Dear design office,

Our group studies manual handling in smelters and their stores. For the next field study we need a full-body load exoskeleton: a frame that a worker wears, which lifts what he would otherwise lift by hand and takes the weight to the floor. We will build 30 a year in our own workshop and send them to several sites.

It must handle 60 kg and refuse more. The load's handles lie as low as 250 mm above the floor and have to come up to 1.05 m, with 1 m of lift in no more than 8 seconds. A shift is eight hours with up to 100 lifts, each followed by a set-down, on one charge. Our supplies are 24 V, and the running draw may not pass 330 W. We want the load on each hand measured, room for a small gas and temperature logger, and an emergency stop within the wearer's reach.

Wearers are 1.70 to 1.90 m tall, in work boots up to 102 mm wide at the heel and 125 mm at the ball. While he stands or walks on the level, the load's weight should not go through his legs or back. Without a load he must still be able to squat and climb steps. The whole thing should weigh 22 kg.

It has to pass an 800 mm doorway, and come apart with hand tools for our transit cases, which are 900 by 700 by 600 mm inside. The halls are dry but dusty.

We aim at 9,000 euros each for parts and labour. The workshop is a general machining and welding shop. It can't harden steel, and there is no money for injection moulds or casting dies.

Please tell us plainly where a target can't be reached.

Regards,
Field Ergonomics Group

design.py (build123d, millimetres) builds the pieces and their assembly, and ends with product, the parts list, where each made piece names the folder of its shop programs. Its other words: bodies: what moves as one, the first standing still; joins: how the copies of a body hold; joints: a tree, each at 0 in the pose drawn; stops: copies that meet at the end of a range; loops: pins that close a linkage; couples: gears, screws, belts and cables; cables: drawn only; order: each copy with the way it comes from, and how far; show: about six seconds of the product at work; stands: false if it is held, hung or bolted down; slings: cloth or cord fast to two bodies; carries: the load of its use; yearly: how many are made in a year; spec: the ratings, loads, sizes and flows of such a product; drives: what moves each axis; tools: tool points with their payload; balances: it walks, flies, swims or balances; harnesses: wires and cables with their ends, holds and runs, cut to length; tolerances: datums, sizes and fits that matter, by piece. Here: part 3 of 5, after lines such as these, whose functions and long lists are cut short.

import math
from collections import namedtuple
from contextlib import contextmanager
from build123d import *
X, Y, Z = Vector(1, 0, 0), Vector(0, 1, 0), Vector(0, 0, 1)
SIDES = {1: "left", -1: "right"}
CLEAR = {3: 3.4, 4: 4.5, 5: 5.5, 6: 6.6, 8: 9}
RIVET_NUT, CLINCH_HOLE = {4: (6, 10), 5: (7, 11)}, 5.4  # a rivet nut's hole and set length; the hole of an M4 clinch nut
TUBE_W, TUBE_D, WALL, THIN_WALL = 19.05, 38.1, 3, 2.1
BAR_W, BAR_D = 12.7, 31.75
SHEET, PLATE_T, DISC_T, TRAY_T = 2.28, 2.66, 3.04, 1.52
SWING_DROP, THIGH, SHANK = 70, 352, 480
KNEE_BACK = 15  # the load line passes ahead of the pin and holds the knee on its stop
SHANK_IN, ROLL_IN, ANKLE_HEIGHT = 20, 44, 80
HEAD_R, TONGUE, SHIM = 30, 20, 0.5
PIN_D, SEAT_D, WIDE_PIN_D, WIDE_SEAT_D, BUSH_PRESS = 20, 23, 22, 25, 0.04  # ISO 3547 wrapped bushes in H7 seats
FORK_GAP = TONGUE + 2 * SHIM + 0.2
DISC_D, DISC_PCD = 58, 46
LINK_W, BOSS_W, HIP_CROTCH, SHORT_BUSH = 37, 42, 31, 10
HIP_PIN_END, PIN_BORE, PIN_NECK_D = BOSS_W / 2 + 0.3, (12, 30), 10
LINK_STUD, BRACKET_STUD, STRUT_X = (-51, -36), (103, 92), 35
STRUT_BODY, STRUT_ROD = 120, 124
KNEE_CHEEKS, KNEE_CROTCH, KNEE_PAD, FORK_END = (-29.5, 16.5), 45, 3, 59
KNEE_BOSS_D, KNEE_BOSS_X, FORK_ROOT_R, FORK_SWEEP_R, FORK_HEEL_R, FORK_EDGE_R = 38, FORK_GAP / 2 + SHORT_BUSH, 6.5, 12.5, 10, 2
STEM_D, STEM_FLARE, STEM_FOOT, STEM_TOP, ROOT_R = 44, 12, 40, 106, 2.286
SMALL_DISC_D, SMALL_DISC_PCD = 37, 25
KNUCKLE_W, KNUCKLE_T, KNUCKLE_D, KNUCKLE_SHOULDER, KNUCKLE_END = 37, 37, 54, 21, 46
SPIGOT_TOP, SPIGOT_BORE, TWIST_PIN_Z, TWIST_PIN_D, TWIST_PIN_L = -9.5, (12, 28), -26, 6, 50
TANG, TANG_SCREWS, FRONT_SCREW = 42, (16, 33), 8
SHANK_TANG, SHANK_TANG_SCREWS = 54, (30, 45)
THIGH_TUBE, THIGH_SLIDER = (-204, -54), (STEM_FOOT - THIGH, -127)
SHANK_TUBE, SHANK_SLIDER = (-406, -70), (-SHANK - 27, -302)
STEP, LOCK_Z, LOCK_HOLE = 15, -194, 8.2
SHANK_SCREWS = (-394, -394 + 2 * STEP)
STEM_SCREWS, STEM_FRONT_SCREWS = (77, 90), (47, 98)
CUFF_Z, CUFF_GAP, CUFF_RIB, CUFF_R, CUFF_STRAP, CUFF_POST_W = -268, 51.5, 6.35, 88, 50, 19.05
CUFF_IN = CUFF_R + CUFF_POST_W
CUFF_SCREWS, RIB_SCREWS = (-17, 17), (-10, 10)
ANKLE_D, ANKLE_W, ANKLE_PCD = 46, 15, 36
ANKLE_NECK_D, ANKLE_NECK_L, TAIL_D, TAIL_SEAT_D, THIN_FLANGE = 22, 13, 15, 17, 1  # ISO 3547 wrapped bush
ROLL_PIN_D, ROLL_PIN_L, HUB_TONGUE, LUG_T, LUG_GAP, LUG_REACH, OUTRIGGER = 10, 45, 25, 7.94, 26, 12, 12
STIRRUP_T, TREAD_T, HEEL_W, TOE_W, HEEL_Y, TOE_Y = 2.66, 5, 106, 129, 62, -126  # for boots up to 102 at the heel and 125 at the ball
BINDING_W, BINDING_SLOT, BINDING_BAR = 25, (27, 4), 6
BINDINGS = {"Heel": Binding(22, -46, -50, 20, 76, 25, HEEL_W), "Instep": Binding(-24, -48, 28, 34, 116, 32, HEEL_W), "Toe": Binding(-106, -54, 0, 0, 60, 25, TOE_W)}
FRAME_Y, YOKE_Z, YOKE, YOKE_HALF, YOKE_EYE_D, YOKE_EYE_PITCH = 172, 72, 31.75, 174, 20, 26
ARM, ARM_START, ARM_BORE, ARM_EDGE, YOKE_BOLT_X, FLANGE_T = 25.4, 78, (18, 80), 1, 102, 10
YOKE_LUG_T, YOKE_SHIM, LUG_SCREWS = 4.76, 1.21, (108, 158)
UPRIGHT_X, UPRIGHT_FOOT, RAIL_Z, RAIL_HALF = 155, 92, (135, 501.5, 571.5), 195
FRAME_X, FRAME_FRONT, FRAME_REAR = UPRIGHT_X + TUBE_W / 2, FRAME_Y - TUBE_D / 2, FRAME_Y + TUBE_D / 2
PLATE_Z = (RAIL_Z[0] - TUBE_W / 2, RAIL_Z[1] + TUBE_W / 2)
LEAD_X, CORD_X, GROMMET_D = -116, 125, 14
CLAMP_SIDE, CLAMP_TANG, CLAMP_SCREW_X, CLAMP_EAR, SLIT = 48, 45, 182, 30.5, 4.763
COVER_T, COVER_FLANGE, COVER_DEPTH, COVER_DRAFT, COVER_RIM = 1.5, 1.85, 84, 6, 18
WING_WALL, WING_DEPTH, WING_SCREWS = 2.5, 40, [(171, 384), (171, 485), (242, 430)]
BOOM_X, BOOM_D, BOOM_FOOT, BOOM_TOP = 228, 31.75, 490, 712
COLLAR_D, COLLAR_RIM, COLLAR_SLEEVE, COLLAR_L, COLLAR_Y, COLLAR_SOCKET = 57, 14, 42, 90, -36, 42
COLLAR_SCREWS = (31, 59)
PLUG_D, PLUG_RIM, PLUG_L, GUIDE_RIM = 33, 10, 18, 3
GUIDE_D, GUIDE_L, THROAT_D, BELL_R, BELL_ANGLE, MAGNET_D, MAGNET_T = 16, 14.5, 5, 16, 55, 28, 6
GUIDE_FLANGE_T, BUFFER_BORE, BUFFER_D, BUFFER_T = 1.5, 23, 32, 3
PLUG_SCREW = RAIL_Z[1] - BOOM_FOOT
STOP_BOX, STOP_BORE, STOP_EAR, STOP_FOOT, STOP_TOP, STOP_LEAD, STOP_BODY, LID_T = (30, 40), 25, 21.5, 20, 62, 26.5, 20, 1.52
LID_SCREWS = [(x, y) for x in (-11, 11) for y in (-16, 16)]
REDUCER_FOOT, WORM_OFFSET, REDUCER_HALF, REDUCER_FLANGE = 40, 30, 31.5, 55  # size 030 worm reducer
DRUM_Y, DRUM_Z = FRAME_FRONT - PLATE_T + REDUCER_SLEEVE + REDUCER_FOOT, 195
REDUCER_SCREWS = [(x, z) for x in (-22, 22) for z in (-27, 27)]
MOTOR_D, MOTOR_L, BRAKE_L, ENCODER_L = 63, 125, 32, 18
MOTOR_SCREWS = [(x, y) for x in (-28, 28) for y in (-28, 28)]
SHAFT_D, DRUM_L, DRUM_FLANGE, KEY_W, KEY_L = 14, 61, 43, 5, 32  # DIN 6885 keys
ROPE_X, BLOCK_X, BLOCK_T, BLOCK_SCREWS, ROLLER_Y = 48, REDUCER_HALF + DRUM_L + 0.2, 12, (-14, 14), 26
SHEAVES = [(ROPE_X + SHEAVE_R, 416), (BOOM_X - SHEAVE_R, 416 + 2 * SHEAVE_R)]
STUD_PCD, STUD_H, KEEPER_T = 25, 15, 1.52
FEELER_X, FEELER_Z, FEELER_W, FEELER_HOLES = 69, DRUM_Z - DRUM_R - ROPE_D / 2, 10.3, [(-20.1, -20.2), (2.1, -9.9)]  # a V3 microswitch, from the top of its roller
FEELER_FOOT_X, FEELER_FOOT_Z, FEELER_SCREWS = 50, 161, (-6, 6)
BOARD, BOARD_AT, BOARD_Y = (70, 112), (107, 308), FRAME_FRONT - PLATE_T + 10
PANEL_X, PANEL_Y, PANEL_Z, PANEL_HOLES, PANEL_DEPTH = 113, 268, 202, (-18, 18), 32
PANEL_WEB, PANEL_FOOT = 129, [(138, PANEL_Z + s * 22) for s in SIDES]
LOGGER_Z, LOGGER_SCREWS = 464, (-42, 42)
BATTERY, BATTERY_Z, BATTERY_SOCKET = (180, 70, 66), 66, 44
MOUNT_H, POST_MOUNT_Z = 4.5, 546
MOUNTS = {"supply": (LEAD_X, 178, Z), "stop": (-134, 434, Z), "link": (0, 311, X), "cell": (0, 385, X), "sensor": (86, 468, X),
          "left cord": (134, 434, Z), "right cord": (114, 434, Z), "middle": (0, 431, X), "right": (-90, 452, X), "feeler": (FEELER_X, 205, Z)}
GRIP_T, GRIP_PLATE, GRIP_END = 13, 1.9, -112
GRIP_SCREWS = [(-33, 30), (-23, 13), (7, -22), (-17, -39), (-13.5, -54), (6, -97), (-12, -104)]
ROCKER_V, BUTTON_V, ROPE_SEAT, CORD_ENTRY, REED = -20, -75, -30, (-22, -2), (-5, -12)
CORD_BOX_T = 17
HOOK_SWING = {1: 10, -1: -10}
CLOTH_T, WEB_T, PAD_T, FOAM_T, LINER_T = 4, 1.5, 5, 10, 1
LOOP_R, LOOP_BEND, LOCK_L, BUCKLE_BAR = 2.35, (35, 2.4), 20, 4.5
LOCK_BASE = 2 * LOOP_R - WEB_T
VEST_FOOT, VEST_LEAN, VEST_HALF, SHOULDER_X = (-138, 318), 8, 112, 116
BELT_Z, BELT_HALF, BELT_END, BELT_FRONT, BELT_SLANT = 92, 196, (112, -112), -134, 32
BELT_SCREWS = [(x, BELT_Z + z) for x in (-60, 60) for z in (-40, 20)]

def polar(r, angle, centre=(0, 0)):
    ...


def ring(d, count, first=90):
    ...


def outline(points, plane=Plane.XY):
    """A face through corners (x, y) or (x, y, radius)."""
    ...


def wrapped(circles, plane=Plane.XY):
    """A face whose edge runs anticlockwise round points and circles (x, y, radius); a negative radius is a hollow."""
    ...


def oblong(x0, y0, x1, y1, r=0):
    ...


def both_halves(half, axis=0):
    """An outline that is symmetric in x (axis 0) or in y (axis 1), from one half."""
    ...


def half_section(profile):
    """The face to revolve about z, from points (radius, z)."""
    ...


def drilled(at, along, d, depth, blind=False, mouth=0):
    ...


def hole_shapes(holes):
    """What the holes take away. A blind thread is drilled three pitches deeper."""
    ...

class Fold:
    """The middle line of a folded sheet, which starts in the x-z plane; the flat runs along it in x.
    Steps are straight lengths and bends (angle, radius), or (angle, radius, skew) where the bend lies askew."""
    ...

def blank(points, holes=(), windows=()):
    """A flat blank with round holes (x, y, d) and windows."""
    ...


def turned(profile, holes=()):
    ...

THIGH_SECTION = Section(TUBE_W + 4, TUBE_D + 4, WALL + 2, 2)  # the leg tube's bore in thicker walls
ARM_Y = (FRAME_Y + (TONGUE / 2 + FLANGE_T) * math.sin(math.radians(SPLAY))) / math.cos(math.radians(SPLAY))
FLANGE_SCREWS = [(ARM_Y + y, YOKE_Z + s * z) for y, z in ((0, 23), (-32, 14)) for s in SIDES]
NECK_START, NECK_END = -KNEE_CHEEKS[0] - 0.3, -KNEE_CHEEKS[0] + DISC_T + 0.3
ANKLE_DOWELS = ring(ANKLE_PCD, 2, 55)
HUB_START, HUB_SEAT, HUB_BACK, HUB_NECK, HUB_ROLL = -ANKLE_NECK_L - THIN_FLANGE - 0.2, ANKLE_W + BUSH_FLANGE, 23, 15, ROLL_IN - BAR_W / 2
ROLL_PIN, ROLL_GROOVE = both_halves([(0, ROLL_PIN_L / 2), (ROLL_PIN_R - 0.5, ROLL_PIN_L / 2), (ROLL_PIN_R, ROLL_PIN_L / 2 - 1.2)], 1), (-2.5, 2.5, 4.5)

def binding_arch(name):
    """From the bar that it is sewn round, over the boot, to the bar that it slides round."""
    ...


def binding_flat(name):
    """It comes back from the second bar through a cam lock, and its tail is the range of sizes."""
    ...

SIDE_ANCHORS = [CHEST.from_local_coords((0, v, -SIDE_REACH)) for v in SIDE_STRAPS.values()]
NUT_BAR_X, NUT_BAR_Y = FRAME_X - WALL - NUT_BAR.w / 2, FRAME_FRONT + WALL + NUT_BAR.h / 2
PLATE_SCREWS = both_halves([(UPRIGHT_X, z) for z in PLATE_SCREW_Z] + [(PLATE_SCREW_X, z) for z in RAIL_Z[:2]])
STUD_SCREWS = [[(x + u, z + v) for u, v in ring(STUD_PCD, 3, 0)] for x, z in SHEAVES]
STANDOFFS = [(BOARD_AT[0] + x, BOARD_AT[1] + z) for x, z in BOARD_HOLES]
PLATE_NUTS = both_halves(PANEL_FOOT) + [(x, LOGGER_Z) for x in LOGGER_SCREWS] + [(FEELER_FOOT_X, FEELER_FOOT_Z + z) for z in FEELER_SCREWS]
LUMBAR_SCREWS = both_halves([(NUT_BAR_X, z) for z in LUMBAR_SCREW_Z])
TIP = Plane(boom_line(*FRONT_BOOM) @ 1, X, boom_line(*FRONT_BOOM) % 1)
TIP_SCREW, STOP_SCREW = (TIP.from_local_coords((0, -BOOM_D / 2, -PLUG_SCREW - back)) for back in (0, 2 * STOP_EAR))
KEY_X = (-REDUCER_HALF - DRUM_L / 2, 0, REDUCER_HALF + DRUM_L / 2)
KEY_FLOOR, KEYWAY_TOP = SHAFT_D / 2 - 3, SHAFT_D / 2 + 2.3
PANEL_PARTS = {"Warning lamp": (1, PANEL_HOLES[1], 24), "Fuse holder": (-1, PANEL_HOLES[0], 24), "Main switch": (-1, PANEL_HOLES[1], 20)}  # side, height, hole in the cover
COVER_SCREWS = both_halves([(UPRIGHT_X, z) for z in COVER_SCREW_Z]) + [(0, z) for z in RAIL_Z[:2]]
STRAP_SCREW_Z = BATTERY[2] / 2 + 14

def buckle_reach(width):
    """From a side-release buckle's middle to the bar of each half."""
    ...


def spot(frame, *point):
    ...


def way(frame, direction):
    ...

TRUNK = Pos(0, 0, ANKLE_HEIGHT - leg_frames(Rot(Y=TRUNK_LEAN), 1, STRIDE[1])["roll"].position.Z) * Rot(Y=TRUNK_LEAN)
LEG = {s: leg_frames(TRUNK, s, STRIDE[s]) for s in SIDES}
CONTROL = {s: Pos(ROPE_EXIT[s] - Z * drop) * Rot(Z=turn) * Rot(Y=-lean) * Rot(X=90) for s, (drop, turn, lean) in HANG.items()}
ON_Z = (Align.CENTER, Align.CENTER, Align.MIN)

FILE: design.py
BUTTON_HEAD = {3: (5.7, 1.65, 2), 4: (7.6, 2.2, 2.5), 5: (9.5, 2.75, 3), 6: (10.5, 3.3, 4), 8: (14, 4.4, 5)}


def socket_screw(profile, key, depth):
    with BuildPart() as screw:
        revolve(half_section(profile), Axis.Z)
        with BuildSketch(Plane.XY.offset(profile[-1][1])):
            RegularPolygon(key / 2, 6, major_radius=False)
        extrude(amount=-depth, mode=Mode.SUBTRACT)
    return screw.part


def shank(d, length):
    return [(0, -length), (d / 2 - 0.5, -length), (d / 2, 0.5 - length)]


def make_button_screw(d, length, flange=0):
    head, high, key = BUTTON_HEAD[d]
    rim = (flange or head) / 2
    return socket_screw([*shank(d, length), (d / 2, 0), (rim, 0), (rim, 0.15 * high), (0.45 * head, 0.4 * high), (0.34 * head, 0.78 * high), (0.22 * head, high), (0, high)], key, 0.6 * high)


def make_cap_screw(d, length):
    return socket_screw([*shank(d, length), (d / 2, 0), (d / 2 + 2, 0), (d / 2 + 2, d - 0.5), (d / 2 + 1.5, d), (0, d)], d - 1, 0.55 * d)


def make_sunk_screw(d, length):
    return socket_screw([*shank(d, length), (d / 2, -0.62 * d), (1.12 * d, 0), (0, 0)], d - 2, 2)


def make_tapping_screw():
    return socket_screw([(0, -9.5), (0.3, -9.5), (1.45, -7.2), (1.45, 0), (2.75, 0), (2.75, 1.4), (1.8, 2.4), (0, 2.4)], 2, 1.4)


def make_set_screw(d, length):
    return socket_screw([*shank(d, length), (d / 2, 0), (0, 0)], d / 2, 3)


def make_lock_nut(d, flats, hexagon, height):
    with BuildPart() as nut:
        with BuildSketch():
            RegularPolygon(flats / 2, 6, major_radius=False)
        extrude(amount=hexagon)
        Cylinder(0.44 * flats, height, align=ON_Z)
        Hole(d / 2)
    return nut.part


def make_rivet_nut(d):
    """Countersunk and knurled, with its thread at the far end."""
    r, length = RIVET_NUT[d][0] / 2, RIVET_NUT[d][1]
    return turned([(d / 2, -length), (r - 0.4, -length), (r, 0.4 - length), (r, -1), (r + 1, 0), (d / 2 + 0.2, 0), (d / 2 + 0.2, -5), (d / 2, -5.2)])


def make_clinch_nut():
    return turned([(2, -0.9), (CLINCH_HOLE / 2, -0.9), (CLINCH_HOLE / 2, 0), (3.95, 0), (3.95, 2), (2, 2)])


def make_ring(bore, outside, width):
    with BuildPart() as piece:
        Cylinder(outside / 2, width, align=ON_Z)
        Hole(bore / 2)
    return piece.part


def make_dowel(d, length):
    with BuildPart() as dowel:
        Cylinder(d / 2, length, align=ON_Z)
        chamfer(dowel.edges().filter_by(GeomType.CIRCLE), d / 10)
    return dowel.part


def make_flanged_bush(bore, outside, flange, rim, length):
    r, bend = (outside + BUSH_PRESS) / 2, rim - 0.25
    return turned([(bore / 2, -length), (r - 0.3, -length), (r, 0.8 - length), (r, 0, bend), (flange / 2, 0), (flange / 2, rim), (bore / 2, rim, bend + rim)])


def make_key():
    with BuildPart() as key:
        with BuildSketch():
            SlotOverall(KEY_L, KEY_W)
        extrude(amount=KEY_W)
    return key.part


def make_lock_pin(grip):
    """A detent pin with a pull ring; its sprung ball stands behind the far wall."""
    with BuildPart() as pin:
        revolve(half_section([(0, -grip - 6), (3, -grip - 6), (4, -grip - 5), (4, 0), (5.5, 0), (5.5, 5), (0, 5)]), Axis.Z)
        with Locations((2.8, 0, -grip - 1.55)):
            Sphere(2)
        with Locations((0, 0, 14)):
            Torus(11.5, 1.2, rotation=(90, 0, 0))
    return pin.part


def make_ball_stud(reach):
    """A 10 mm ball for a DIN 71805 socket, on a long hexagon with an M6 stud."""
    with BuildPart() as stud:
        revolve(half_section([*shank(6, 10), (3, 0), (2.5, reach), (0, reach)]), Axis.Z)
        with BuildSketch():
            RegularPolygon(5, 6, major_radius=False)
        extrude(amount=reach - 10)
        with Locations((0, 0, reach)):
            Sphere(5)
    return stud.part


def strut_end(profile):
    """Half of the gas spring, along z from its ball socket, which opens toward -x."""
    with BuildPart() as half:
        revolve(half_section(profile), Axis.Z)
        Sphere(7, rotation=(0, 90, 0))
        Sphere(5.03, rotation=(0, 90, 0), mode=Mode.SUBTRACT)
        with Locations((-8, 0, 0)):
            Cylinder(4.2, 12, rotation=(0, 90, 0), mode=Mode.SUBTRACT)
    return half.part


def make_gas_spring_cylinder():
    return strut_end([(0, 0), (4, 0), (4, 14), (7.5, 14, 3), (7.5, STRUT_BODY - 9), (6.8, STRUT_BODY - 8), (7.5, STRUT_BODY - 7), (7.5, STRUT_BODY, 1.5), (3.03, STRUT_BODY), (3.03, 17), (0, 17)])


def make_gas_spring_rod():
    return strut_end([(0, 0), (4, 0), (4, 18), (3, 18), (3, STRUT_ROD), (0, STRUT_ROD)])


def make_reducer_case():
    """The output runs along x through the origin, the worm along z."""
    with BuildPart() as case:
        extrude(outline([(-REDUCER_FOOT, -40, 3), (57, -40, 14), (57, 40, 6), (-REDUCER_FOOT, 40, 3)], Plane.YZ), 28, both=True)
        with Locations((0, WORM_OFFSET, 40)):
            Cylinder(24, REDUCER_FLANGE - 40, align=ON_Z)
        extrude(outline(oblong(-35, WORM_OFFSET - 35, 35, WORM_OFFSET + 35, 7), Plane.XY.offset(REDUCER_FLANGE)), -8)
        Cylinder(12.55, 60, rotation=(0, 90, 0), mode=Mode.SUBTRACT)
        Cylinder(26, 18, rotation=(0, 90, 0), mode=Mode.SUBTRACT)
        with Locations((0, WORM_OFFSET, -32)):
            Cylinder(8.05, 90, align=ON_Z, mode=Mode.SUBTRACT)
        add(hole_shapes([drilled((x, -REDUCER_FOOT, z), Y, 6, 12) for x, z in REDUCER_SCREWS]), mode=Mode.SUBTRACT)
        add(hole_shapes([drilled((x, WORM_OFFSET + y, REDUCER_FLANGE), -Z, 5, 8) for x, y in MOTOR_SCREWS]), mode=Mode.SUBTRACT)
    return case.part


def make_worm_wheel():
    with BuildPart() as wheel:
        revolve(half_section(both_halves([(SHAFT_D / 2, REDUCER_HALF), (12.5, REDUCER_HALF), (12.5, 8.9), (21.8, 8.9)], 1)), Axis.Z)
        extrude(outline(oblong(0, -KEY_W / 2, KEYWAY_TOP, KEY_W / 2)), REDUCER_HALF, both=True, mode=Mode.SUBTRACT)
    return wheel.part


def make_worm():
    with BuildPart() as worm:
        revolve(half_section([(0, -31.9), (8, -31.9), (8, REDUCER_FLANGE - 0.3), (4.5, REDUCER_FLANGE - 0.3), (4.5, 32), (0, 32)]), Axis.Z)
        extrude(outline(oblong(0, -1.5, 5.9, 1.5), Plane.XY.offset(32)), 23, mode=Mode.SUBTRACT)
    return worm.part


def make_motor_stator():
    with BuildPart() as stator:
        extrude(outline(oblong(-35, -35, 35, 35, 7)), 5)
        Cylinder(MOTOR_D / 2, MOTOR_L, align=ON_Z)
        revolve(half_section([(0, 0), (4.55, 0), (4.55, 12), (20.5, 12), (20.5, MOTOR_L - 12), (4.55, MOTOR_L - 12), (4.55, MOTOR_L), (0, MOTOR_L)]), Axis.Z, mode=Mode.SUBTRACT)
        add(hole_shapes([drilled((*p, 0), Z, CLEAR[5], 5) for p in MOTOR_SCREWS]), mode=Mode.SUBTRACT)
    return stator.part


def make_motor_rotor():
    tail = MOTOR_L + BRAKE_L + 10
    with BuildPart() as rotor:
        revolve(half_section([(0, -20), (4.5, -20), (4.5, 12.1), (20, 12.1), (20, 92), (11, 96), (11, MOTOR_L - 12.1), (4.5, MOTOR_L - 12.1), (4.5, tail), (0, tail)]), Axis.Z)
        extrude(outline(oblong(0, -1.5, 5.7, 1.5), Plane.XY.offset(-18)), 15)
    return rotor.part


def make_encoder():
    return turned([(4.6, 0), (20, 0), (20, ENCODER_L, 2), (0, ENCODER_L), (0, 12), (4.6, 12)])


def make_pin_cap():
    r = (PIN_BORE[0] + 0.09) / 2
    return turned([(0, 0), (r - 1.2, 0), (r - 1.2, -7), (r - 0.5, -7), (r, -6), (r, 0), (7.5, 0), (7.5, 3, 2), (0, 3)])


def make_grommet():
    return turned([(4.5, -TUBE_W), (GROMMET_D / 2 + 0.2, -TUBE_W), (GROMMET_D / 2 + 0.2, 0), (9, 0), (9, 2, 1), (4.5, 2)])


def make_tie_mount():
    """The cable lies along x on the bridge."""
    with BuildPart() as mount:
        extrude(outline(oblong(-9.5, -9.5, 9.5, 9.5, 2)), 1.2)
        extrude(outline(oblong(-4.5, -3, 4.5, 3)), MOUNT_H)
        with Locations((0, 0, 1.2)):
            Box(5, 6, 2, align=ON_Z, mode=Mode.SUBTRACT)
    return mount.part


def panel_part(head, depth=PANEL_DEPTH):
    """For a 16 mm hole: the body below z = 0, the head above."""
    return turned([(0, -depth), (7, -depth), (7, -12), (8, -12), (8, 0), *head])


def make_stop_button():
    """A lug under its collar keys it in the panel."""
    with BuildPart() as button:
        add(panel_part([(10, 0), (10, 6), (6, 6), (6, 13), (15, 13), (15, 21, 5), (0, 22)], STOP_BODY))
        extrude(outline(oblong(7, -0.85, 9.4, 0.85)), -1.2)
    return button.part


def make_main_switch():
    return panel_part([(9, 0), (9, 3), (6.5, 3), (6.5, 8, 1), (0, 8)])


def make_lamp():
    return panel_part([(11, 0), (11, 22, 10), (0, 22)])


def make_fuse_holder():
    return panel_part([(10, 0), (10, 4), (8, 4), (8, 16, 1), (0, 16)])


def make_panel_nut():
    with BuildPart() as nut:
        with BuildSketch():
            RegularPolygon(9.5, 6, major_radius=False)
            Circle(8, mode=Mode.SUBTRACT)
        extrude(amount=3)
    return nut.part


def make_logger():
    with BuildPart() as logger:
        extrude(blank(oblong(-48, -8, 48, 8, 4), [(x, 0, CLEAR[4]) for x in LOGGER_SCREWS]), 3)
        extrude(outline(oblong(-35, -21, 35, 21, 4)), 24)
        with Locations((-18, 0, 24), (4, 0, 24)):
            Cylinder(9, 6, align=ON_Z)
    return logger.part


def make_battery():
    length, depth, height = BATTERY
    with BuildPart() as battery:
        Box(length, height, depth, align=ON_Z)
        fillet(battery.edges(), 10)
        with Locations((length / 2, 0, BATTERY_SOCKET)):  # XT60 socket
            Box(4, 27, 12)
        with Locations((-length / 2, 0, BATTERY_SOCKET)):  # capped charging socket
            Cylinder(6, 6, rotation=(0, 90, 0))
    return battery.part


def make_rocker():
    with BuildPart() as rocker:
        extrude(outline(both_halves([(9.5, -11), (9.5, -6), (10.1, -2.6), (9.5, -2.1), (9.5, 0), (12, 0), (12, 2)]), Plane.XZ), GRIP_T / 2 - 0.05, both=True)
        extrude(outline([(-11, 2), (11, 2), (20, 4, 0.8), (0, 8, 20), (-17, 16, 2)], Plane.XZ), 5.5, both=True)
    return rocker.part


def make_safety_button():
    return turned([(0, -10), (3, -10), (3, -7), (3.5, -7), (3.5, 0), (5.5, 0), (5.5, 1.2), (3, 1.2), (3, 3, 1), (0, 3)])


def make_limit_switch():
    with BuildPart() as switch:
        Box(14, 3.5, 8, align=ON_Z)
    return switch.part


def make_lower_limit_switch():
    """Its crowned roller rides on the rope's last turns, and drops into the bare groove with 3.4 of them left. Its lever is no joint"""
    with BuildPart() as switch:
        with BuildSketch(Plane.YZ):
            add(blank(oblong(-28, -23, 5, -7.1, 2), [(*p, 3.1) for p in FEELER_HOLES]))
        extrude(amount=FEELER_W / 2, both=True)
        extrude(outline([(-20, -7.6), (0.5, -4.9), (0.5, -4.3), (-20, -7)], Plane.YZ), 2.1, both=True)
        with Locations((0, 0, -2.4)):
            Sphere(2.4, rotation=(0, 90, 0))
    return switch.part


def wire_loop(circles, d):
    """A closed loop of round wire in the x-z plane."""
    path = wrapped(circles, Plane.XZ).outer_wire()
    with BuildPart() as loop:
        for edge in path.edges():
            sweep(Face(Wire.make_circle(d / 2, Plane(edge @ 0, Y, edge % 0))), edge)
    return loop.part


EYE_R, EYE_END, EYE_WIRE, HOOK_R, HOOK_L, HOOK_WIRE = 8.5, 27, 5, 14.5, 51, 7


def make_hook_eye():
    with BuildPart() as eye:
        add(wire_loop([(0, 12.5, EYE_R), (0, EYE_END, EYE_R)], EYE_WIRE))
        revolve(half_section([*shank(6, 12), (3, 0), (6, 0), (6, 3), (4, 5), (0, 5)]), Axis.Z)
    return eye.part


def make_carabiner(gate=False):
    """DIN 5299 C, hanging by its wide end: its frame, or its sprung gate."""
    with BuildPart() as hook:
        add(wire_loop([(0, 0, HOOK_R), (0, HOOK_L, 7.5)], HOOK_WIRE))
        with Locations((9.1, 0, 40), (-9.1, 0, 40), (13.4, 0, 9)):
            Cylinder(4.4, 8, rotation=(90, 0, 0))
        extrude(outline(oblong(0, -4, 30, HOOK_L - 5), Plane.XZ), 10, both=True, mode=Mode.INTERSECT if gate else Mode.SUBTRACT)
    return hook.part


CORD_D, COIL_R, COIL_TURNS = 4.2, 9, 88  # closed, the coil is 370 long; the lowest hook draws it to 3.8 times that
CORD_START = (BOOM_X + COLLAR_SLEEVE / 2 + 4, 55, BOOM_TOP)
CORD_SAG = {1: [(264, 34, 688), (273, 78, 622), (281, 40, 546), (281, -62, 524), (268, -148, 520)],
            -1: [(262, 34, 688), (257, 78, 622), (248, 40, 546), (245, -64, 524), (251, -156, 522)]}


def make_coiled_cord(s):
    """The cord as it hangs from the collar, with a moulded sleeve there and a plug at its other end."""
    back = TRUNK.inverse() * CONTROL[s] * Pos(*CORD_ENTRY, -GRIP_T / 2 - GRIP_PLATE)
    start = Plane((s * CORD_START[0], *CORD_START[1:]), z_dir=-Y).location
    axis = Edge.make_spline([Vector(s * x, y, z) for x, y, z in CORD_SAG[s]] + [spot(back, 0, 0, -CORD_BOX_T - 18)])
    points, count = [spot(start, 0, 0, 10), spot(start, 0, 0, 20)], COIL_TURNS * 6
    for k in range(count + 1):
        along = axis % (k / count)
        across = (across - along * along.dot(across)).normalized() if k else along.cross(X).normalized()
        u, v = polar(COIL_R * min(1, k / 4, (count - k) / 4), 60 * k)
        points.append(axis @ (k / count) + across * u + along.cross(across) * v)
    path = Edge.make_spline(points + [spot(back, 0, 0, -CORD_BOX_T - 10), spot(back, 0, 0, -CORD_BOX_T - 3)])
    with BuildPart() as cord:
        with BuildSketch(Plane(path @ 0, z_dir=path % 0)):
            Circle(CORD_D / 2)
        sweep(path=Wire([path.trim(k / COIL_TURNS, (k + 1) / COIL_TURNS) for k in range(COIL_TURNS)]))
        with Locations(start):
            Cylinder(4, 14, align=ON_Z)
        with Locations(back * Pos(0, 0, -CORD_BOX_T - 9)):
            Cylinder(3, CORD_BOX_T + 5, align=ON_Z)
    return cord.part


def make_cord_socket():
    return turned([(0, -4), (3, -4), (3, -10), (4, -10), (5.5, 0), (4, 0), (4, GRIP_PLATE), (4.5, GRIP_PLATE), (3.5, GRIP_PLATE + 1.2), (0, GRIP_PLATE + 1.2)])


def make_cord_tie():
    """A cable tie round the collar and the cord's grip."""
    with BuildPart() as clip:
        extrude(wrapped([(0, 0, COLLAR_SLEEVE / 2 + 1.2), (COLLAR_SLEEVE / 2 + 4, 0, 5.2)]), 4.8)
        extrude(wrapped([(0, 0, COLLAR_SLEEVE / 2), (COLLAR_SLEEVE / 2 + 4, 0, 4)]), 4.8, mode=Mode.SUBTRACT)
    return clip.part


def make_buckle_half(width, plug):
    """Half of a side-release buckle. The webbing comes along x at z = 0 and turns up round the bar; the plug's second bar nips its tail."""
    bar, side, low, high = buckle_reach(width), width / 2 + 4, LOOP_R - 4.5, LOOP_R + 4.5
    body, way = bar - 6.5, 1 if plug else -1
    prong = [(body, side - 2.2), (3, side - 2.2), (3, side), (-6, side - 1), (3 - body, side - 5), (body, side - 5)]
    with BuildPart() as half:
        extrude(outline(oblong(body, -side, way * (bar + (14 if plug else 4)), side, 2.5), Plane.XY.offset(low)), high - low)
        chamfer(half.edges().group_by(Axis.Z)[-1], 1)
        extrude(outline(oblong(way * (body + 3), -width / 2 - 0.5, way * 2 * bar, width / 2 + 0.5)), high, both=True, mode=Mode.SUBTRACT)
        extrude(outline(oblong(way * bar, WEB_T / 2, way * (bar + 4), 2 * LOOP_R - WEB_T / 2), Plane.XZ), width / 2 + 1, both=True)
        if plug:
            extrude(outline(oblong(bar + 10.8, 1.5 * WEB_T, bar + 13, high - 1), Plane.XZ), width / 2 + 1, both=True)
            for points in (prong, [(x, -y) for x, y in prong], oblong(5 - body, -2, body, 2)):
                extrude(outline(points, Plane.XY.offset(LOOP_R)), 2.8, both=True)
        else:
            for points in (oblong(2 - body, 2 - side, body, side - 2), oblong(-0.6 * body, -side, 3, side)):
                extrude(outline(points, Plane.XY.offset(LOOP_R)), 2.9, both=True, mode=Mode.SUBTRACT)
    return half.part


CAM_R = 2.5
CAM_AT = (-4, LOCK_BASE + WEB_T + CAM_R - 0.2)


def make_cam_lock(width):
    """Its base is sewn on. The webbing runs over it along x, with its tail toward +x."""
    with BuildPart() as lock:
        extrude(wrapped([(-LOCK_L / 2, 0), (LOCK_L / 2, 0), (LOCK_L / 2 - 1, LOCK_BASE + WEB_T, 1), (*CAM_AT, CAM_R + 0.3), (1 - LOCK_L / 2, LOCK_BASE + WEB_T, 1)], Plane.XZ), width / 2 + 3, both=True)
        extrude(outline(oblong(-LOCK_L, LOCK_BASE, LOCK_L, LOCK_L), Plane.XZ), width / 2 + 0.5, both=True, mode=Mode.SUBTRACT)
        with Locations((CAM_AT[0], 0, CAM_AT[1])):
            Cylinder(1.03, 2 * width, rotation=(90, 0, 0), mode=Mode.SUBTRACT)
    return lock.part


def make_cam_lever(width):
    """Its cam bites into the webbing until the ribbed tab is lifted. Its hinge is no joint"""
    x, z = CAM_AT
    with BuildPart() as lever:
        with BuildSketch(Plane.XZ):
            with Locations(CAM_AT):
                Circle(CAM_R)
            add(outline(oblong(x, z - 0.5, LOCK_L / 2, z + 1.2)))
            with Locations(*((x + 5 + 2.5 * k, z + 1.2) for k in range(4))):
                Circle(0.6)
        extrude(amount=width / 2 + 0.3, both=True)
        with Locations((x, 0, z)):
            Cylinder(1, width + 6, rotation=(90, 0, 0))
    return lever.part


def make_pull_tab():
    """A ribbed grip that is stitched on a strap's end."""
    with BuildPart() as tab:
        extrude(outline(oblong(-20, -BINDING_W / 2, 0, BINDING_W / 2, 3)), 2)
        with BuildSketch(Plane.XZ), Locations((-10, 2)), GridLocations(4, 0, 4, 1):
            Circle(1)
        extrude(amount=BINDING_W / 2 - 2, both=True)
    return tab.part


def make_zip():
    with BuildPart() as zipper:
        extrude(outline(oblong(-5.9, -85.5, 5.9, 85.5, 5.5)), 0.8)
        extrude(outline(oblong(-2.5, -82, 2.5, 82)), 2)
        extrude(outline(oblong(-4.5, 68, 4.5, 81, 3)), 4)
        extrude(blank(oblong(-3.5, 52, 3.5, 74, 2), [(0, 57, 3.5)]).translate((0, 0, 3.5)), 1.5)
    return zipper.part


# ---- Where each copy stands, in the order of assembly

AT, BODIES, JOINS, ORDER = {}, {"trunk": []}, [], [[]]


def put(piece, body, places, comes=Z, travel=40, **joins):
    """One step of the assembly. The copies come from a direction of their own frame; a join names the copies that it is made to."""
    names = []
    for place in places if isinstance(places, list) else [places]:
        AT.setdefault(piece, []).append(place)
        names.append(f"{piece}-{len(AT[piece])}")
    BODIES.setdefault(body, []).extend(names)
    JOINS.extend([name, other, kind] for kind, others in joins.items() for other in ([others] if isinstance(others, str) else others) for name in names)
    if comes is None:
        ORDER[-1][-1]["put"] += names
    elif isinstance(comes, Vector):
        ORDER[-1].append({"put": names, "from": way(place, comes), "travel": travel})
    else:
        ORDER[-1].append({"put": names, "in_place" if isinstance(comes, str) else "path": comes})
    return names[0]


@contextmanager
def group(name, comes, travel):
    """What is built aside, and then put in as one."""
    ORDER.append([])
    yield
    steps = ORDER.pop()
    ORDER[-1] += [{"group": name, "steps": steps}, {"put": ["@" + name], "from": comes, "travel": travel}]


def on(frame, s, origin, z_dir, x_dir=None):
    """A place in a frame, given for the left side; s = -1 gives its twin on the right."""
    x_dir = x_dir or (Z if abs(Vector(z_dir).Z) < 0.01 else X)
    origin, x_dir, z_dir = (Vector(s * x, y, z) for x, y, z in (origin, x_dir, z_dir))
    return frame * Plane(origin, x_dir, z_dir).location


def put_bearing(name, outer_body, inner_body, place, comes, seat):
    put(f"{name} outer ring", outer_body, place, comes, 20, press=seat)
    return put(f"{name} inner ring", inner_body, place, None)


def put_shims(frame, s, body):
    for k, shim in zip(SIDES, ("Wide shim", "Joint shim")):
        put(shim, body, on(frame, s, (k * (FORK_GAP / 2 - SHIM), 0, 0), k * X), travel=5)


def put_bushes(frame, s, body, fork, faces):
    """Pressed flush with the fork's faces."""
    for k, bush, x in zip(SIDES, ("Joint bush", "Short bush"), faces):
        put(bush, body, on(frame, s, (x - k * SHORT_BUSH, 0, 0), k * X), travel=15, press=fork)

def put_disc(disc, body, place):
    put(disc, body, place)
    put("Disc screw", body, [place * Pos(*p, DISC_T) for p in ring(DISC_PCD, 5, 0)])


def put_cam_lock(kind, body, place, under):
    put(f"{kind} cam lock", body, place, travel=12, sew=under)
    put(f"{kind} cam lever", body, place, None)


def put_buckle(kind, place):
    return [put(f"{kind} buckle {half}", "trunk", place, comes, 12) for half, comes in (("socket", Z), ("plug", None))]


def along_x(z, x_dir=Z, s=1):
    """The place of a tube that runs across the back."""
    return TRUNK * Plane((0, FRAME_Y, z), x_dir, s * X).location


def on_plate(s, x, z, y=FRAME_FRONT, x_dir=X):
    """A place on the winch plate, looking backward."""
    return on(TRUNK, s, (x, y, z), Y, x_dir)


def from_front(points, thickness=PLATE_T):
    return [on(TRUNK, 1, (x, FRAME_FRONT - thickness, z), -Y) for x, z in points]


BACK = TRUNK * Plane.XZ.offset(-FRAME_FRONT).location
TRAY = on_plate(1, 0, BATTERY_Z, FRAME_Y + YOKE / 2, -X)
FRAME_SIDE = {s: TRUNK * Plane((s * FRAME_X, FRAME_Y, YOKE_Z), s * Y, s * X).location for s in SIDES}
UP, AFT = way(TRUNK, Z), way(TRUNK, Y)

with group("back frame", UP, 100):
    rail = put("Shoulder rail", "trunk", along_x(RAIL_Z[1], -Z))
    uprights = [put("Upright", "trunk", TRUNK * Pos(s * UPRIGHT_X, FRAME_Y, 0), -Z, weld=rail) for s in SIDES]
    put("Bottom rail", "trunk", along_x(RAIL_Z[0], -Z), Y, 50, weld=uprights)
    posts = [put("Post", "trunk", TRUNK * Pos(s * UPRIGHT_X, FRAME_Y, 0), weld=rail) for s in SIDES]
    put("Top rail", "trunk", along_x(RAIL_Z[2], -Z), -X, weld=posts)
for d, points, y, out in ((5, PLATE_SCREWS, FRAME_FRONT, -Y), (4, COVER_SCREWS, FRAME_REAR, Y)):
    for x, z in points:
        put(f"Rivet nut M{d}", "trunk", on(TRUNK, 1, (x, y, z), out), travel=12, crimp={RAIL_Z[0]: "Bottom rail-1", RAIL_Z[1]: rail}.get(z, uprights[x < 0]))
for s, upright in zip(SIDES, uprights):
    put("Rivet nut M4", "trunk", [on(TRUNK, s, (FRAME_X, p.Y, p.Z), X) for p in SIDE_ANCHORS], travel=12, crimp=upright)
    put("Rivet nut M4", "trunk", on(TRUNK, s, (SHOULDER_X, FRAME_Y, RAIL_Z[2] + TUBE_W / 2), Z), travel=12, crimp="Top rail-1")
put("Nut bar", "trunk", [TRUNK * Pos(s * NUT_BAR_X, NUT_BAR_Y, 0) for s in SIDES], -Z, 90)
with group("yoke", -UP, 100):
    yoke = put("Yoke tube", "trunk", along_x(YOKE_Z, -Z))
    for s in SIDES:
        put("Yoke lug", "trunk", FRAME_SIDE[s] * Pos(0, 0, YOKE_SHIM), weld=yoke)
    tray = put("Battery tray", "trunk", TRAY, weld=yoke)
    put("Clinch nut", "trunk", [TRAY * Pos(0, s * STRAP_SCREW_Z, 0) * Rot(X=180) for s in SIDES], travel=5, press=tray)
for s in SIDES:
    put("Yoke shim", "trunk", FRAME_SIDE[s], X)
    put("Lug screw", "trunk", [on(TRUNK, s, (FRAME_X + YOKE_SHIM + YOKE_LUG_T, FRAME_Y, z), X) for z in LUG_SCREWS])
    put("Grommet", "trunk", on(TRUNK, s, (CORD_X, FRAME_Y, PLATE_Z[1]), Z), travel=22, press=rail)
put("Grommet", "trunk", on(TRUNK, 1, (LEAD_X, FRAME_Y, RAIL_Z[0] + TUBE_W / 2), Z), travel=22, press="Bottom rail-1")

# Booms
for s, side in SIDES.items():
    for z, out in zip(RAIL_Z[1:], (-1, 1)):
        clamp = on(TRUNK, 1, (s * BOOM_X, FRAME_Y, z), s * Z, s * X)
        JOINS.append([put("Boom clamp", "trunk", clamp, X, 50), f"Rear boom-{len(AT.get('Rear boom', [])) + 1}", "clamp"])
        put("Tube screw", "trunk", on(TRUNK, s, (CLAMP_SCREW_X, FRAME_Y, z + out * TUBE_W / 2), out * Z))
    boom = TRUNK * Pos(s * BOOM_X, 0, 0)
    put("Rear boom", "trunk", boom, Z, 100)
    foot, head = boom * Plane((0, FRAME_Y, BOOM_FOOT), s * X, -Z).location, boom * TIP.location * Rot(Z=-90)
    collar = boom * Plane((0, COLLAR_Y, BOOM_TOP), -Z, Y).location
    put("Boom collar", "trunk", collar, -Z, 50)
    put("Front boom", "trunk", boom, -Y, 50)
    put("Collar screw", "trunk", [boom * Plane((0, COLLAR_Y + y, BOOM_TOP - COLLAR_SLEEVE / 2), X, -Z).location for y in COLLAR_SCREWS])
    for end in (foot, head):
        plug = put("Boom plug", "trunk", end, travel=20)
        if end is head:
            put("Limit magnet", "trunk", end * Pos(0, 0, PLUG_RIM - MAGNET_T))
        guide = put("Rope guide", "trunk", end * Pos(0, 0, PLUG_RIM), travel=18, press=plug)
    put("Boom buffer", "trunk", head * Pos(0, 0, PLUG_RIM + GUIDE_FLANGE_T), travel=10, glue=guide)
    if s > 0:
        for screw, at in (("Cross screw", TIP_SCREW), ("Collar screw", STOP_SCREW)):
            put(screw, "trunk", boom * Plane(at, X, -TIP.y_dir).location)
    else:
        saddle = boom * TIP.location * Plane((0, 0, -PLUG_SCREW - STOP_EAR), -X, -Y).location
        with group("emergency stop", way(saddle, Z), 30):
            lid = saddle * Pos(0, 0, STOP_TOP)
            put("Stop lid", "trunk", lid)
            put("Stop button", "trunk", lid * Pos(0, 0, LID_T))
            put("Panel nut", "trunk", lid * Pos(0, 0, -3), -Z, 25)
            put("Stop housing", "trunk", saddle, -Z, 25)
            put("Lid screw", "trunk", [lid * Pos(*p, LID_T) for p in LID_SCREWS])
        put("Plate screw", "trunk", saddle * Pos(0, -STOP_EAR, STOP_FOOT), travel=80)
        put("Cross screw", "trunk", saddle * Pos(0, STOP_EAR, STOP_FOOT), travel=80)
    put("Boom foot screw", "trunk", on(TRUNK, s, (BOOM_X + CLAMP_SIDE / 2, FRAME_Y, RAIL_Z[1]), X))
    put("Cap screw", "trunk", [on(TRUNK, s, (BOOM_X + 9, FRAME_Y + CLAMP_EAR, z), X) for z in RAIL_Z[1:]])

# Winch
DRUM_AXIS = TRUNK * Pos(0, DRUM_Y, DRUM_Z)
MOTOR = DRUM_AXIS * Pos(0, WORM_OFFSET, REDUCER_FLANGE)
SHEAVE_NAMES = ("inner sheave", "outer sheave")
with group("winch", -AFT, 160):
    put("Winch plate", "trunk", BACK)
    put("Standoff", "trunk", [on_plate(1, *p, FRAME_FRONT - PLATE_T) for p in both_halves(STANDOFFS)], -Z, press="Winch plate-1")
    put("Clinch nut", "trunk", from_front(PLATE_NUTS), travel=5, press="Winch plate-1")
    put("Tie mount", "trunk", [on_plate(1, x, z, x_dir=along) for x, z, along in MOUNTS.values()], travel=10, glue="Winch plate-1")
    put("Reducer pad", "trunk", on_plate(1, 0, DRUM_Z), glue="Winch plate-1")
    with group("lower limit", AFT, 20):
        feeler = TRUNK * Pos(FEELER_X, DRUM_Y, FEELER_Z)
        put("Feeler bracket", "trunk", on(TRUNK, 1, (0, 0, FEELER_FOOT_Z), Y, X))
        put("Lower limit switch", "trunk", feeler, X, 10)
        put("Feeler screw", "trunk", [on(feeler, 1, (-FEELER_W / 2 - SHEET, *p), -X) for p in FEELER_HOLES], travel=25)
        put("Feeler nut", "trunk", [on(feeler, 1, (FEELER_W / 2, *p), X) for p in FEELER_HOLES], travel=12)
    put("Cover screw", "trunk", [on_plate(1, FEELER_FOOT_X, FEELER_FOOT_Z + z, FRAME_FRONT + SHEET) for z in FEELER_SCREWS], travel=12)
    with group("drive", AFT, 60):
        put("Reducer case", "trunk", DRUM_AXIS)
        put("Worm wheel", "drum", on(DRUM_AXIS, 1, (0, 0, 0), X, Y), None)
        put("Worm", "rotor", DRUM_AXIS * Pos(0, WORM_OFFSET, 0), None)
        put("Motor stator", "trunk", MOTOR)
        put("Motor rotor", "rotor", MOTOR, None)
        put("Motor brake", "trunk", MOTOR * Pos(0, 0, MOTOR_L), None)
        put("Motor encoder", "trunk", MOTOR * Pos(0, 0, MOTOR_L + BRAKE_L), None)
        put("Cross screw", "trunk", [MOTOR * Pos(*p, 5) for p in MOTOR_SCREWS])
        with group("keyed shaft", way(TRUNK, X), 140):
            shaft = put("Drum shaft", "drum", on(DRUM_AXIS, 1, (0, 0, 0), X, Y))
            put("Shaft key", "drum", [on(DRUM_AXIS, 1, (x, KEY_FLOOR, 0), Y, X) for x in KEY_X], travel=10)
        for s, side in SIDES.items():
            drum, block = on(DRUM_AXIS, s, (REDUCER_HALF, 0, 0), X, Y), on(DRUM_AXIS, s, (BLOCK_X, 0, 0), X, Y)
            put(f"Drum {side}", "drum", drum, travel=75)
            with group(f"{side} bearing block", way(drum, Z), 20):
                JOINS.append([put_bearing("Drum bearing", "trunk", "drum", block, -Z, put("Bearing block", "trunk", block)), shaft, "press"])
            put("Pinch roller", f"{side} pinch roller", block * Pos(ROLLER_Y, 0, 3 - DRUM_L), X, 30)
            put("Roller axle", "trunk", block * Pos(ROLLER_Y, 0, -53), travel=65, press=f"Bearing block-{len(AT['Bearing block'])}")
    put("Reducer sleeve", "trunk", [on_plate(1, x, DRUM_Z + z, FRAME_FRONT - PLATE_T) for x, z in REDUCER_SCREWS], -Z, 10)
    put("Reducer screw", "trunk", from_front([(x, DRUM_Z + z) for x, z in REDUCER_SCREWS]))
    put("Cross screw", "trunk", from_front(both_halves([(BLOCK_X + BLOCK_T / 2, DRUM_Z + z) for z in BLOCK_SCREWS])))
    for s, side in SIDES.items():
        for (x, z), stud, name, wrap in zip(SHEAVES, ("Load cell", "Sheave stud"), SHEAVE_NAMES, (Z - X, X - Z)):
            put(stud, "trunk", on_plate(s, x, z))
            seat = on_plate(s, x, z, FRAME_FRONT + STUD_H, wrap)
            with group(f"{side} {name}", AFT, 20):
                put_bearing("Sheave bearing", f"{side} {name}", "trunk", seat, Z, put("Sheave", f"{side} {name}", seat))
            put("Washer", "trunk", seat * Pos(0, 0, 8))
            put("Rope keeper", "trunk", seat * Pos(0, 0, 9.6))
            put("Cross screw", "trunk", seat * Pos(0, 0, 9.6 + KEEPER_T))
        put("Switch bracket", "trunk", on(TRUNK, s, (0, 0, PANEL_Z), Y, X))
        put("Cover screw", "trunk", [on_plate(s, *p, FRAME_FRONT + SHEET) for p in PANEL_FOOT], travel=12)
        put("Control board" if s > 0 else "Driver board", "trunk", on_plate(1, s * BOARD_AT[0], BOARD_AT[1], BOARD_Y, -X))
    for part, (s, z, _) in PANEL_PARTS.items():
        put(part, "trunk", on_plate(s, PANEL_X, PANEL_Z + z, PANEL_Y))
        put("Panel nut", "trunk", on_plate(s, PANEL_X, PANEL_Z + z, PANEL_Y - SHEET - 3), -Z, 35)
    put("Board screw", "trunk", [on_plate(1, *p, BOARD_Y + 1.6) for p in both_halves(STANDOFFS)])
    put("Cover screw", "trunk", from_front(both_halves([p for stud in STUD_SCREWS for p in stud])))
    put("Sensor computer", "trunk", on_plate(1, 0, LOGGER_Z))
    put("Cover screw", "trunk", [on_plate(1, x, LOGGER_Z, FRAME_FRONT + 3) for x in LOGGER_SCREWS])
for s, post in zip(SIDES, posts):
    put("Tie mount", "trunk", on_plate(s, UPRIGHT_X, POST_MOUNT_Z, FRAME_REAR), glue=post)
put("Plate screw", "trunk", from_front(PLATE_SCREWS))
with group("lumbar plate", -AFT, 20):
    lumbar = put("Lumbar plate", "trunk", BACK)
    put("Clinch nut", "trunk", [on_plate(1, *p) for p in BELT_SCREWS], travel=5, press=lumbar)
put("Cross screw", "trunk", from_front(LUMBAR_SCREWS))

# Hand controls
for s, side in SIDES.items():
    hook, control = f"{side} hook", CONTROL[s]
    with group(f"{side} hand control", -Z, 40):
        body = put("Control body", hook, control)
        put("Rope stop", hook, control * Pos(0, ROPE_SEAT, 0) * Rot(X=90), Y, 20)
        put("Safety button", hook, control * Pos(-19, BUTTON_V, 0) * Rot(Y=-90))
        put("Hoist rocker", hook, on(control, 1, (-38, ROCKER_V, 0), -X, Y), -Y, 20)
        eye = control * Pos(0, GRIP_END, 0) * Rot(X=90) * Rot(Z=60)
        carabiner = eye * Pos(0, 0, EYE_END + EYE_R + HOOK_R - (EYE_WIRE + HOOK_WIRE) / 2) * Rot(Z=90) * Rot(Y=HOOK_SWING[s])
        put("Carabiner", hook, carabiner, [way(eye, -17 * Z), way(eye, -30 * Y)], linked=put("Hook eye", hook, eye))
        put("Carabiner gate", hook, carabiner, X, 20)
        back = control * Pos(0, 0, -GRIP_T / 2 - GRIP_PLATE)
        put("Control back", hook, back, -Z)
        put("Cover screw", hook, [back * Pos(*p) * Rot(X=180) for p in GRIP_SCREWS[2:]])
        put("Cord socket", hook, back * Pos(*CORD_ENTRY), -Z, 10, snap=f"Control back-{len(AT['Control body'])}")
        put("Cord box", hook, back, -Z, 20)
        put("Box screw", hook, [back * Pos(*p, -CORD_BOX_T) * Rot(X=180) for p in GRIP_SCREWS[:2]])
        put("Limit switch", hook, control * Pos(REED[0] - 1.75, REED[1], -4) * Rot(Z=90), glue=body)
    cord = put(f"Coiled cord {side}", "trunk", TRUNK, "threaded")
    put("Cord tie", "trunk", on(TRUNK, s, (BOOM_X, CORD_START[1] - 10, BOOM_TOP), Y, X), "tied", tie=[cord, f"Boom collar-{len(AT['Control body'])}"])
    put("Control front", hook, control * Pos(0, 0, GRIP_T / 2), travel=15)
    put("Cover screw", hook, [control * Pos(*p, GRIP_T / 2 + GRIP_PLATE) for p in GRIP_SCREWS], travel=10)

# Battery and covers
put("Battery", "trunk", TRAY * Pos(0, 0, TRAY_T))
put("Battery strap", "trunk", TRAY * Rot(Z=90), travel=80)
put("Battery strap screw", "trunk", [TRAY * Pos(0, s * STRAP_SCREW_Z, TRAY_T + WEB_T) for s in SIDES])
put("Rear cover", "trunk", on_plate(1, 0, 0, FRAME_REAR, -X), travel=110)
put("Flanged screw", "trunk", [on_plate(1, *p, FRAME_REAR + COVER_FLANGE) for p in COVER_SCREWS])
for s, side in SIDES.items():
    put(f"Wing cover {side}", "trunk", on(TRUNK, s, (0, FRAME_FRONT, 0), -Y, X), -Z, 60)
put("Wing screw", "trunk", from_front(both_halves(WING_SCREWS)))

# Legs
STRUT = {}
for s, side in SIDES.items():
    f = LEG[s]
    link, knuckle, thigh, shin, ankle, foot = (f"{side} {name}" for name in ("hip link", "hip knuckle", "thigh", "shank", "ankle hub", "foot"))
    knee_frame = f["twist"] * Pos(0, KNEE_BACK, -THIGH)
    with group(f"{side} leg", way(TRUNK, s * X), 120):
        put("Yoke arm", "trunk", f["pelvis"] * Plane((-s * TONGUE / 2, ARM_Y, YOKE_Z), s * X, s * Z).location)
        bracket = put("Hip bracket", "trunk", f["pelvis"], s * X)
        put("Flange screw", "trunk", [on(f["pelvis"], s, (-TONGUE / 2 - FLANGE_T, *p), -X) for p in FLANGE_SCREWS], travel=27)
        put_shims(f["pelvis"], 1, link)
        with group(f"{side} bushed link", way(f["hip"], -Z), 70):
            put_bushes(f["hip"], 1, link, put("Hip link", link, f["hip"]), (BOSS_W / 2, -BOSS_W / 2))
        put("Hip pin", "trunk", on(f["pelvis"], 1, (0, 0, 0), -X), -Z, 50, press=bracket)
        for k in SIDES:
            put("Hip washer", "trunk", on(f["pelvis"], k, (HIP_PIN_END, 0, 0), X))
            put("Pin screw with thread lock", "trunk", on(f["pelvis"], k, (HIP_PIN_END + 1.5, 0, 0), X))
        put_disc("Hip disc", link, on(f["hip"], s, (BOSS_W / 2, 0, 0), X))

        with group(f"{side} knuckle", way(f["hip"], -Z), 50):
            block = put("Hip knuckle", knuckle, on(f["swing"], s, (0, 0, 0), Z))
            for k in SIDES:
                put("Swing bush", knuckle, on(f["swing"], s, (0, k * KNUCKLE_T / 2, 0), k * Y), press=block)
            put("Short bush", knuckle, f["swing"] * Pos(0, 0, SPIGOT_TOP - SHORT_BUSH - 0.5), -Z, press=block)
            put("Twist bush", knuckle, on(f["swing"], s, (0, 0, -KNUCKLE_END), -Z), press=block)
            put("Thigh swivel", thigh, f["twist"], -Z)
            put("Twist pin", knuckle, on(f["swing"], s, (0, -TWIST_PIN_L / 2, TWIST_PIN_Z), Y), travel=60, press=block)
        put("Swing pin", link, on(f["hip"], s, (0, 0, -SWING_DROP), -Y), travel=65)
        for k in SIDES:
            disc = on(f["hip"], s, (0, k * HEAD_R, -SWING_DROP), k * Y)
            put("Swing disc", link, disc)
            put("Disc screw", link, [disc * Pos(*p, DISC_T) for p in ring(SMALL_DISC_PCD, 3, 0)])
            put("Cross screw", link, disc * Pos(0, 0, DISC_T))

        top, low = spot(f["pelvis"], s * STRUT_X, *BRACKET_STUD), spot(f["hip"], s * STRUT_X, *LINK_STUD)
        STRUT[s] = top, low
        put("Long ball stud", "trunk", on(f["pelvis"], s, (TONGUE / 2, *BRACKET_STUD), X))
        put("Short ball stud", link, on(f["hip"], s, (LINK_W / 2, *LINK_STUD), X), None)
        put("Gas spring cylinder", f"{side} spring cylinder", Plane(top, way(f["pelvis"], s * X), low - top).location, None)
        put("Gas spring rod", f"{side} spring rod", Plane(low, way(f["pelvis"], s * X), top - low).location, None)

        tube = put(f"Thigh tube {side}", thigh, f["twist"], -Z, 50)
        put("Tube screw", thigh, [on(f["twist"], s, (-THIGH_SECTION.w / 2, 0, THIGH_TUBE[1] - z), -X) for z in TANG_SCREWS])
        put("Cross screw", thigh, on(f["twist"], s, (0, -THIGH_SECTION.h / 2, THIGH_TUBE[1] - FRONT_SCREW), -Y))
        slider = put("Thigh slider", thigh, f["twist"], -Z, 90)
        put("Thigh lock pin", thigh, on(f["twist"], s, (THIGH_SECTION.w / 2, 0, LOCK_Z), X, Y), snap=[tube, slider])  # its catch is a sprung ball
        tongue = put(f"Knee tongue {side}", thigh, knee_frame, s * X)
        put("Stem screw", thigh, [on(knee_frame, s, (TONGUE / 2, -KNEE_BACK, z), X) for z in STEM_SCREWS])
        put("Stem washer", thigh, on(f["twist"], s, (0, -STEM_D / 2, STEM_FRONT_SCREWS[0] - THIGH), -Y))
        put("Cross screw", thigh, [on(f["twist"], s, (0, -STEM_D / 2 - washer, z - THIGH), -Y) for z, washer in zip(STEM_FRONT_SCREWS, (1.2, 0))])
        put_shims(knee_frame, s, shin)
        with group(f"{side} knee fork", way(f["knee"], -Z), 80):
            fork = put(f"Knee fork {side}", shin, f["knee"])
            put_bushes(f["knee"], s, shin, fork, (KNEE_BOSS_X, KNEE_CHEEKS[0]))
            put("Knee pad", shin, f["knee"] * Pos(0, 0, -KNEE_CROTCH), travel=80, glue=fork)
        put("Knee pin", thigh, on(knee_frame, s, (0, 0, 0), -X), -Z, 60, press=tongue)
        disc = on(f["knee"], s, (KNEE_CHEEKS[0], 0, 0), -X)
        put_disc("Joint disc", shin, disc)
        put("Knee screw", thigh, on(knee_frame, s, (-NECK_END, 0, 0), -X))
        put("Pin cap", thigh, on(knee_frame, s, (KNEE_BOSS_X, 0, 0), X), press=f"Knee pin-{len(AT['Knee pin'])}")

        leg_line = f["knee"] * Pos(-s * SHANK_IN, -KNEE_BACK, 0)
        put(f"Shank tube {side}", shin, leg_line, -Z, 50)
        put("Tube screw", shin, [on(leg_line, s, (-TUBE_W / 2, 0, SHANK_TUBE[1] - z), -X) for z in SHANK_TANG_SCREWS])
        put("Cross screw", shin, on(leg_line, s, (0, -TUBE_D / 2, SHANK_TUBE[1] - FRONT_SCREW), -Y))

        housing, hub, sole = on(leg_line, s, (-BAR_W / 2, 0, -SHANK), -X, Y), on(f["ankle"], s, (-BAR_W / 2, 0, 0), -X, s * Y), f["roll"]
        with group(f"{side} ankle", way(leg_line, -Z), 110):
            put("Shank slider", shin, on(leg_line, s, (0, 0, 0), Z))
            housing_copy = put("Ankle housing", shin, housing, travel=20)
            put("Ankle screw", shin, [on(leg_line, s, (BAR_W / 2, 0, k * ANKLE_PCD / 2 - SHANK), X) for k in SIDES])
            put("Ankle dowel", shin, [housing * Pos(x, -y, -8) for x, y in ANKLE_DOWELS], -Z, 30, press=housing_copy)
            put("Ankle bush", shin, housing * Pos(0, 0, ANKLE_W), press=housing_copy)
            put("Tail bush", shin, housing * Pos(0, 0, -ANKLE_NECK_L) * Rot(X=180), press=housing_copy)
            put("Ankle hub", ankle, hub)
            put("Ankle washer", ankle, hub * Pos(0, 0, HUB_START - 1.5), -Z)
            put("Pin screw with thread lock", ankle, hub * Pos(0, 0, HUB_START - 1.5) * Rot(X=180))
        put("Tube screw", shin, [on(leg_line, s, (-TUBE_W / 2, 0, z), -X) for z in SHANK_SCREWS])
        with group(f"{side} stirrup", way(hub, Z), 30):
            stirrup = put(f"Stirrup {side}", foot, on(sole, s, (0, 0, 0), Z))
            eyes = [sole * Plane((0, k * (LUG_GAP + LUG_T) / 2 + s * LUG_T / 2, 0), s * X, -s * Y).location for k in SIDES]
            lugs = [put("Foot lug", foot, eye, X, weld=stirrup) for eye in eyes]
            for k, lug in zip(SIDES, lugs):
                put("Roll bush", foot, on(sole, s, (0, k * LUG_GAP / 2, 0), k * Y), travel=15, press=lug)
            put("Tread", foot, sole * Plane((0, 0, TREAD_T * (s < 0) - ANKLE_HEIGHT), s * X, s * Z).location, -s * Z, glue=[stirrup, *lugs])
        put("Roll pin", ankle, on(sole, s, (0, 0, 0), Y), travel=50)
        put("Roll set screw", ankle, on(hub, 1, (0, -ROLL_GROOVE[2] - 10, HUB_ROLL), -Y), travel=15)
        for name, b in BINDINGS.items():
            arch = on(sole * Pos(0, b.y, b.z) * Rot(X=b.tilt), s, (0, 0, 0), Z)
            slope = binding_arch(name).stretches[-3]
            seat = arch * slope.frame * Pos((slope.end - slope.start) / 2, 0, 0) * (Rot(Y=180) if name == "Instep" else Rot(Z=180))
            put_cam_lock("Narrow", foot, seat * Pos(0, 0, WEB_T / 2), f"{name} strap-{len(AT['Tread'])}")
            strap = put(f"{name} strap", foot, arch, "threaded", tie=stirrup)  # a sewn loop round the ear's bar
            if name == "Instep":
                put("Pull tab", foot, arch * Fold.moved(binding_flat(name)[1].stretches[-1], 1) * Pos(0, 0, WEB_T / 2), travel=5, sew=strap)

        cuff = f["twist"] * Plane((-s * BAR_W / 2, 0, CUFF_Z), s * X, s * Z).location
        with group(f"{side} cuff", way(cuff, -X), 40):
            put("Cuff post", thigh, cuff * Pos(-CUFF_POST_W / 2, 0, 0))
            put("Cuff rib", thigh, [cuff * Pos(0, 0, z) for z in (-CUFF_GAP / 2 - CUFF_RIB, CUFF_GAP / 2)], -X)
            for k in SIDES:
                put("Cross screw", thigh, [on(cuff, 1, (-CUFF_POST_W / 2, y, k * (CUFF_GAP / 2 + CUFF_RIB)), k * Z) for y in RIB_SCREWS], travel=14)
        put("Cuff screw", thigh, [on(cuff, 1, (-CUFF_POST_W, 0, z), -X) for z in CUFF_SCREWS])
        with group(f"{side} cuff strap", way(cuff, -X), 10):
            band = on(cuff, 1, (-CUFF_IN, 0, 0), Y, X)
            strap = put("Thigh strap", thigh, band)
            put("Loop tape", thigh, band, Y, 60, sew=strap)
            put("Hook tape", thigh, band, None, sew=strap)
            put("Thigh pad", thigh, band, -X, 10, glue=strap)
        put("Cuff washer", thigh, on(cuff, 1, (-CUFF_POST_W - CLOTH_T, 0, 0), -X))
        put("Thigh strap screw", thigh, on(cuff, 1, (-CUFF_POST_W - CLOTH_T - 1.5, 0, 0), -X))
    put("Yoke bolt", "trunk", on(TRUNK, s, (YOKE_BOLT_X, FRAME_Y, YOKE_Z - YOKE / 2), -Z), travel=50)  # a cross pin: its lock nut is only snug
    put("Yoke nut", "trunk", on(TRUNK, s, (YOKE_BOLT_X, FRAME_Y, YOKE_Z + YOKE / 2), Z), travel=20)

# Belt and vest: sewn up before they go on the frame, though listed piece by piece
cushion = put("Back cushion", "trunk", BACK * Pos(0, 0, PLATE_T), glue="Winch plate-1")  # on self-adhesive hook-and-loop tape, so that it peels off the screws under it
put("Back pad", "trunk", BACK * Pos(0, 0, PLATE_T + FOAM_T), glue=cushion)
belt = put("Belt pad", "trunk", on(TRUNK, 1, (0, 0, BELT_Z), Y, X), -Z, 15)
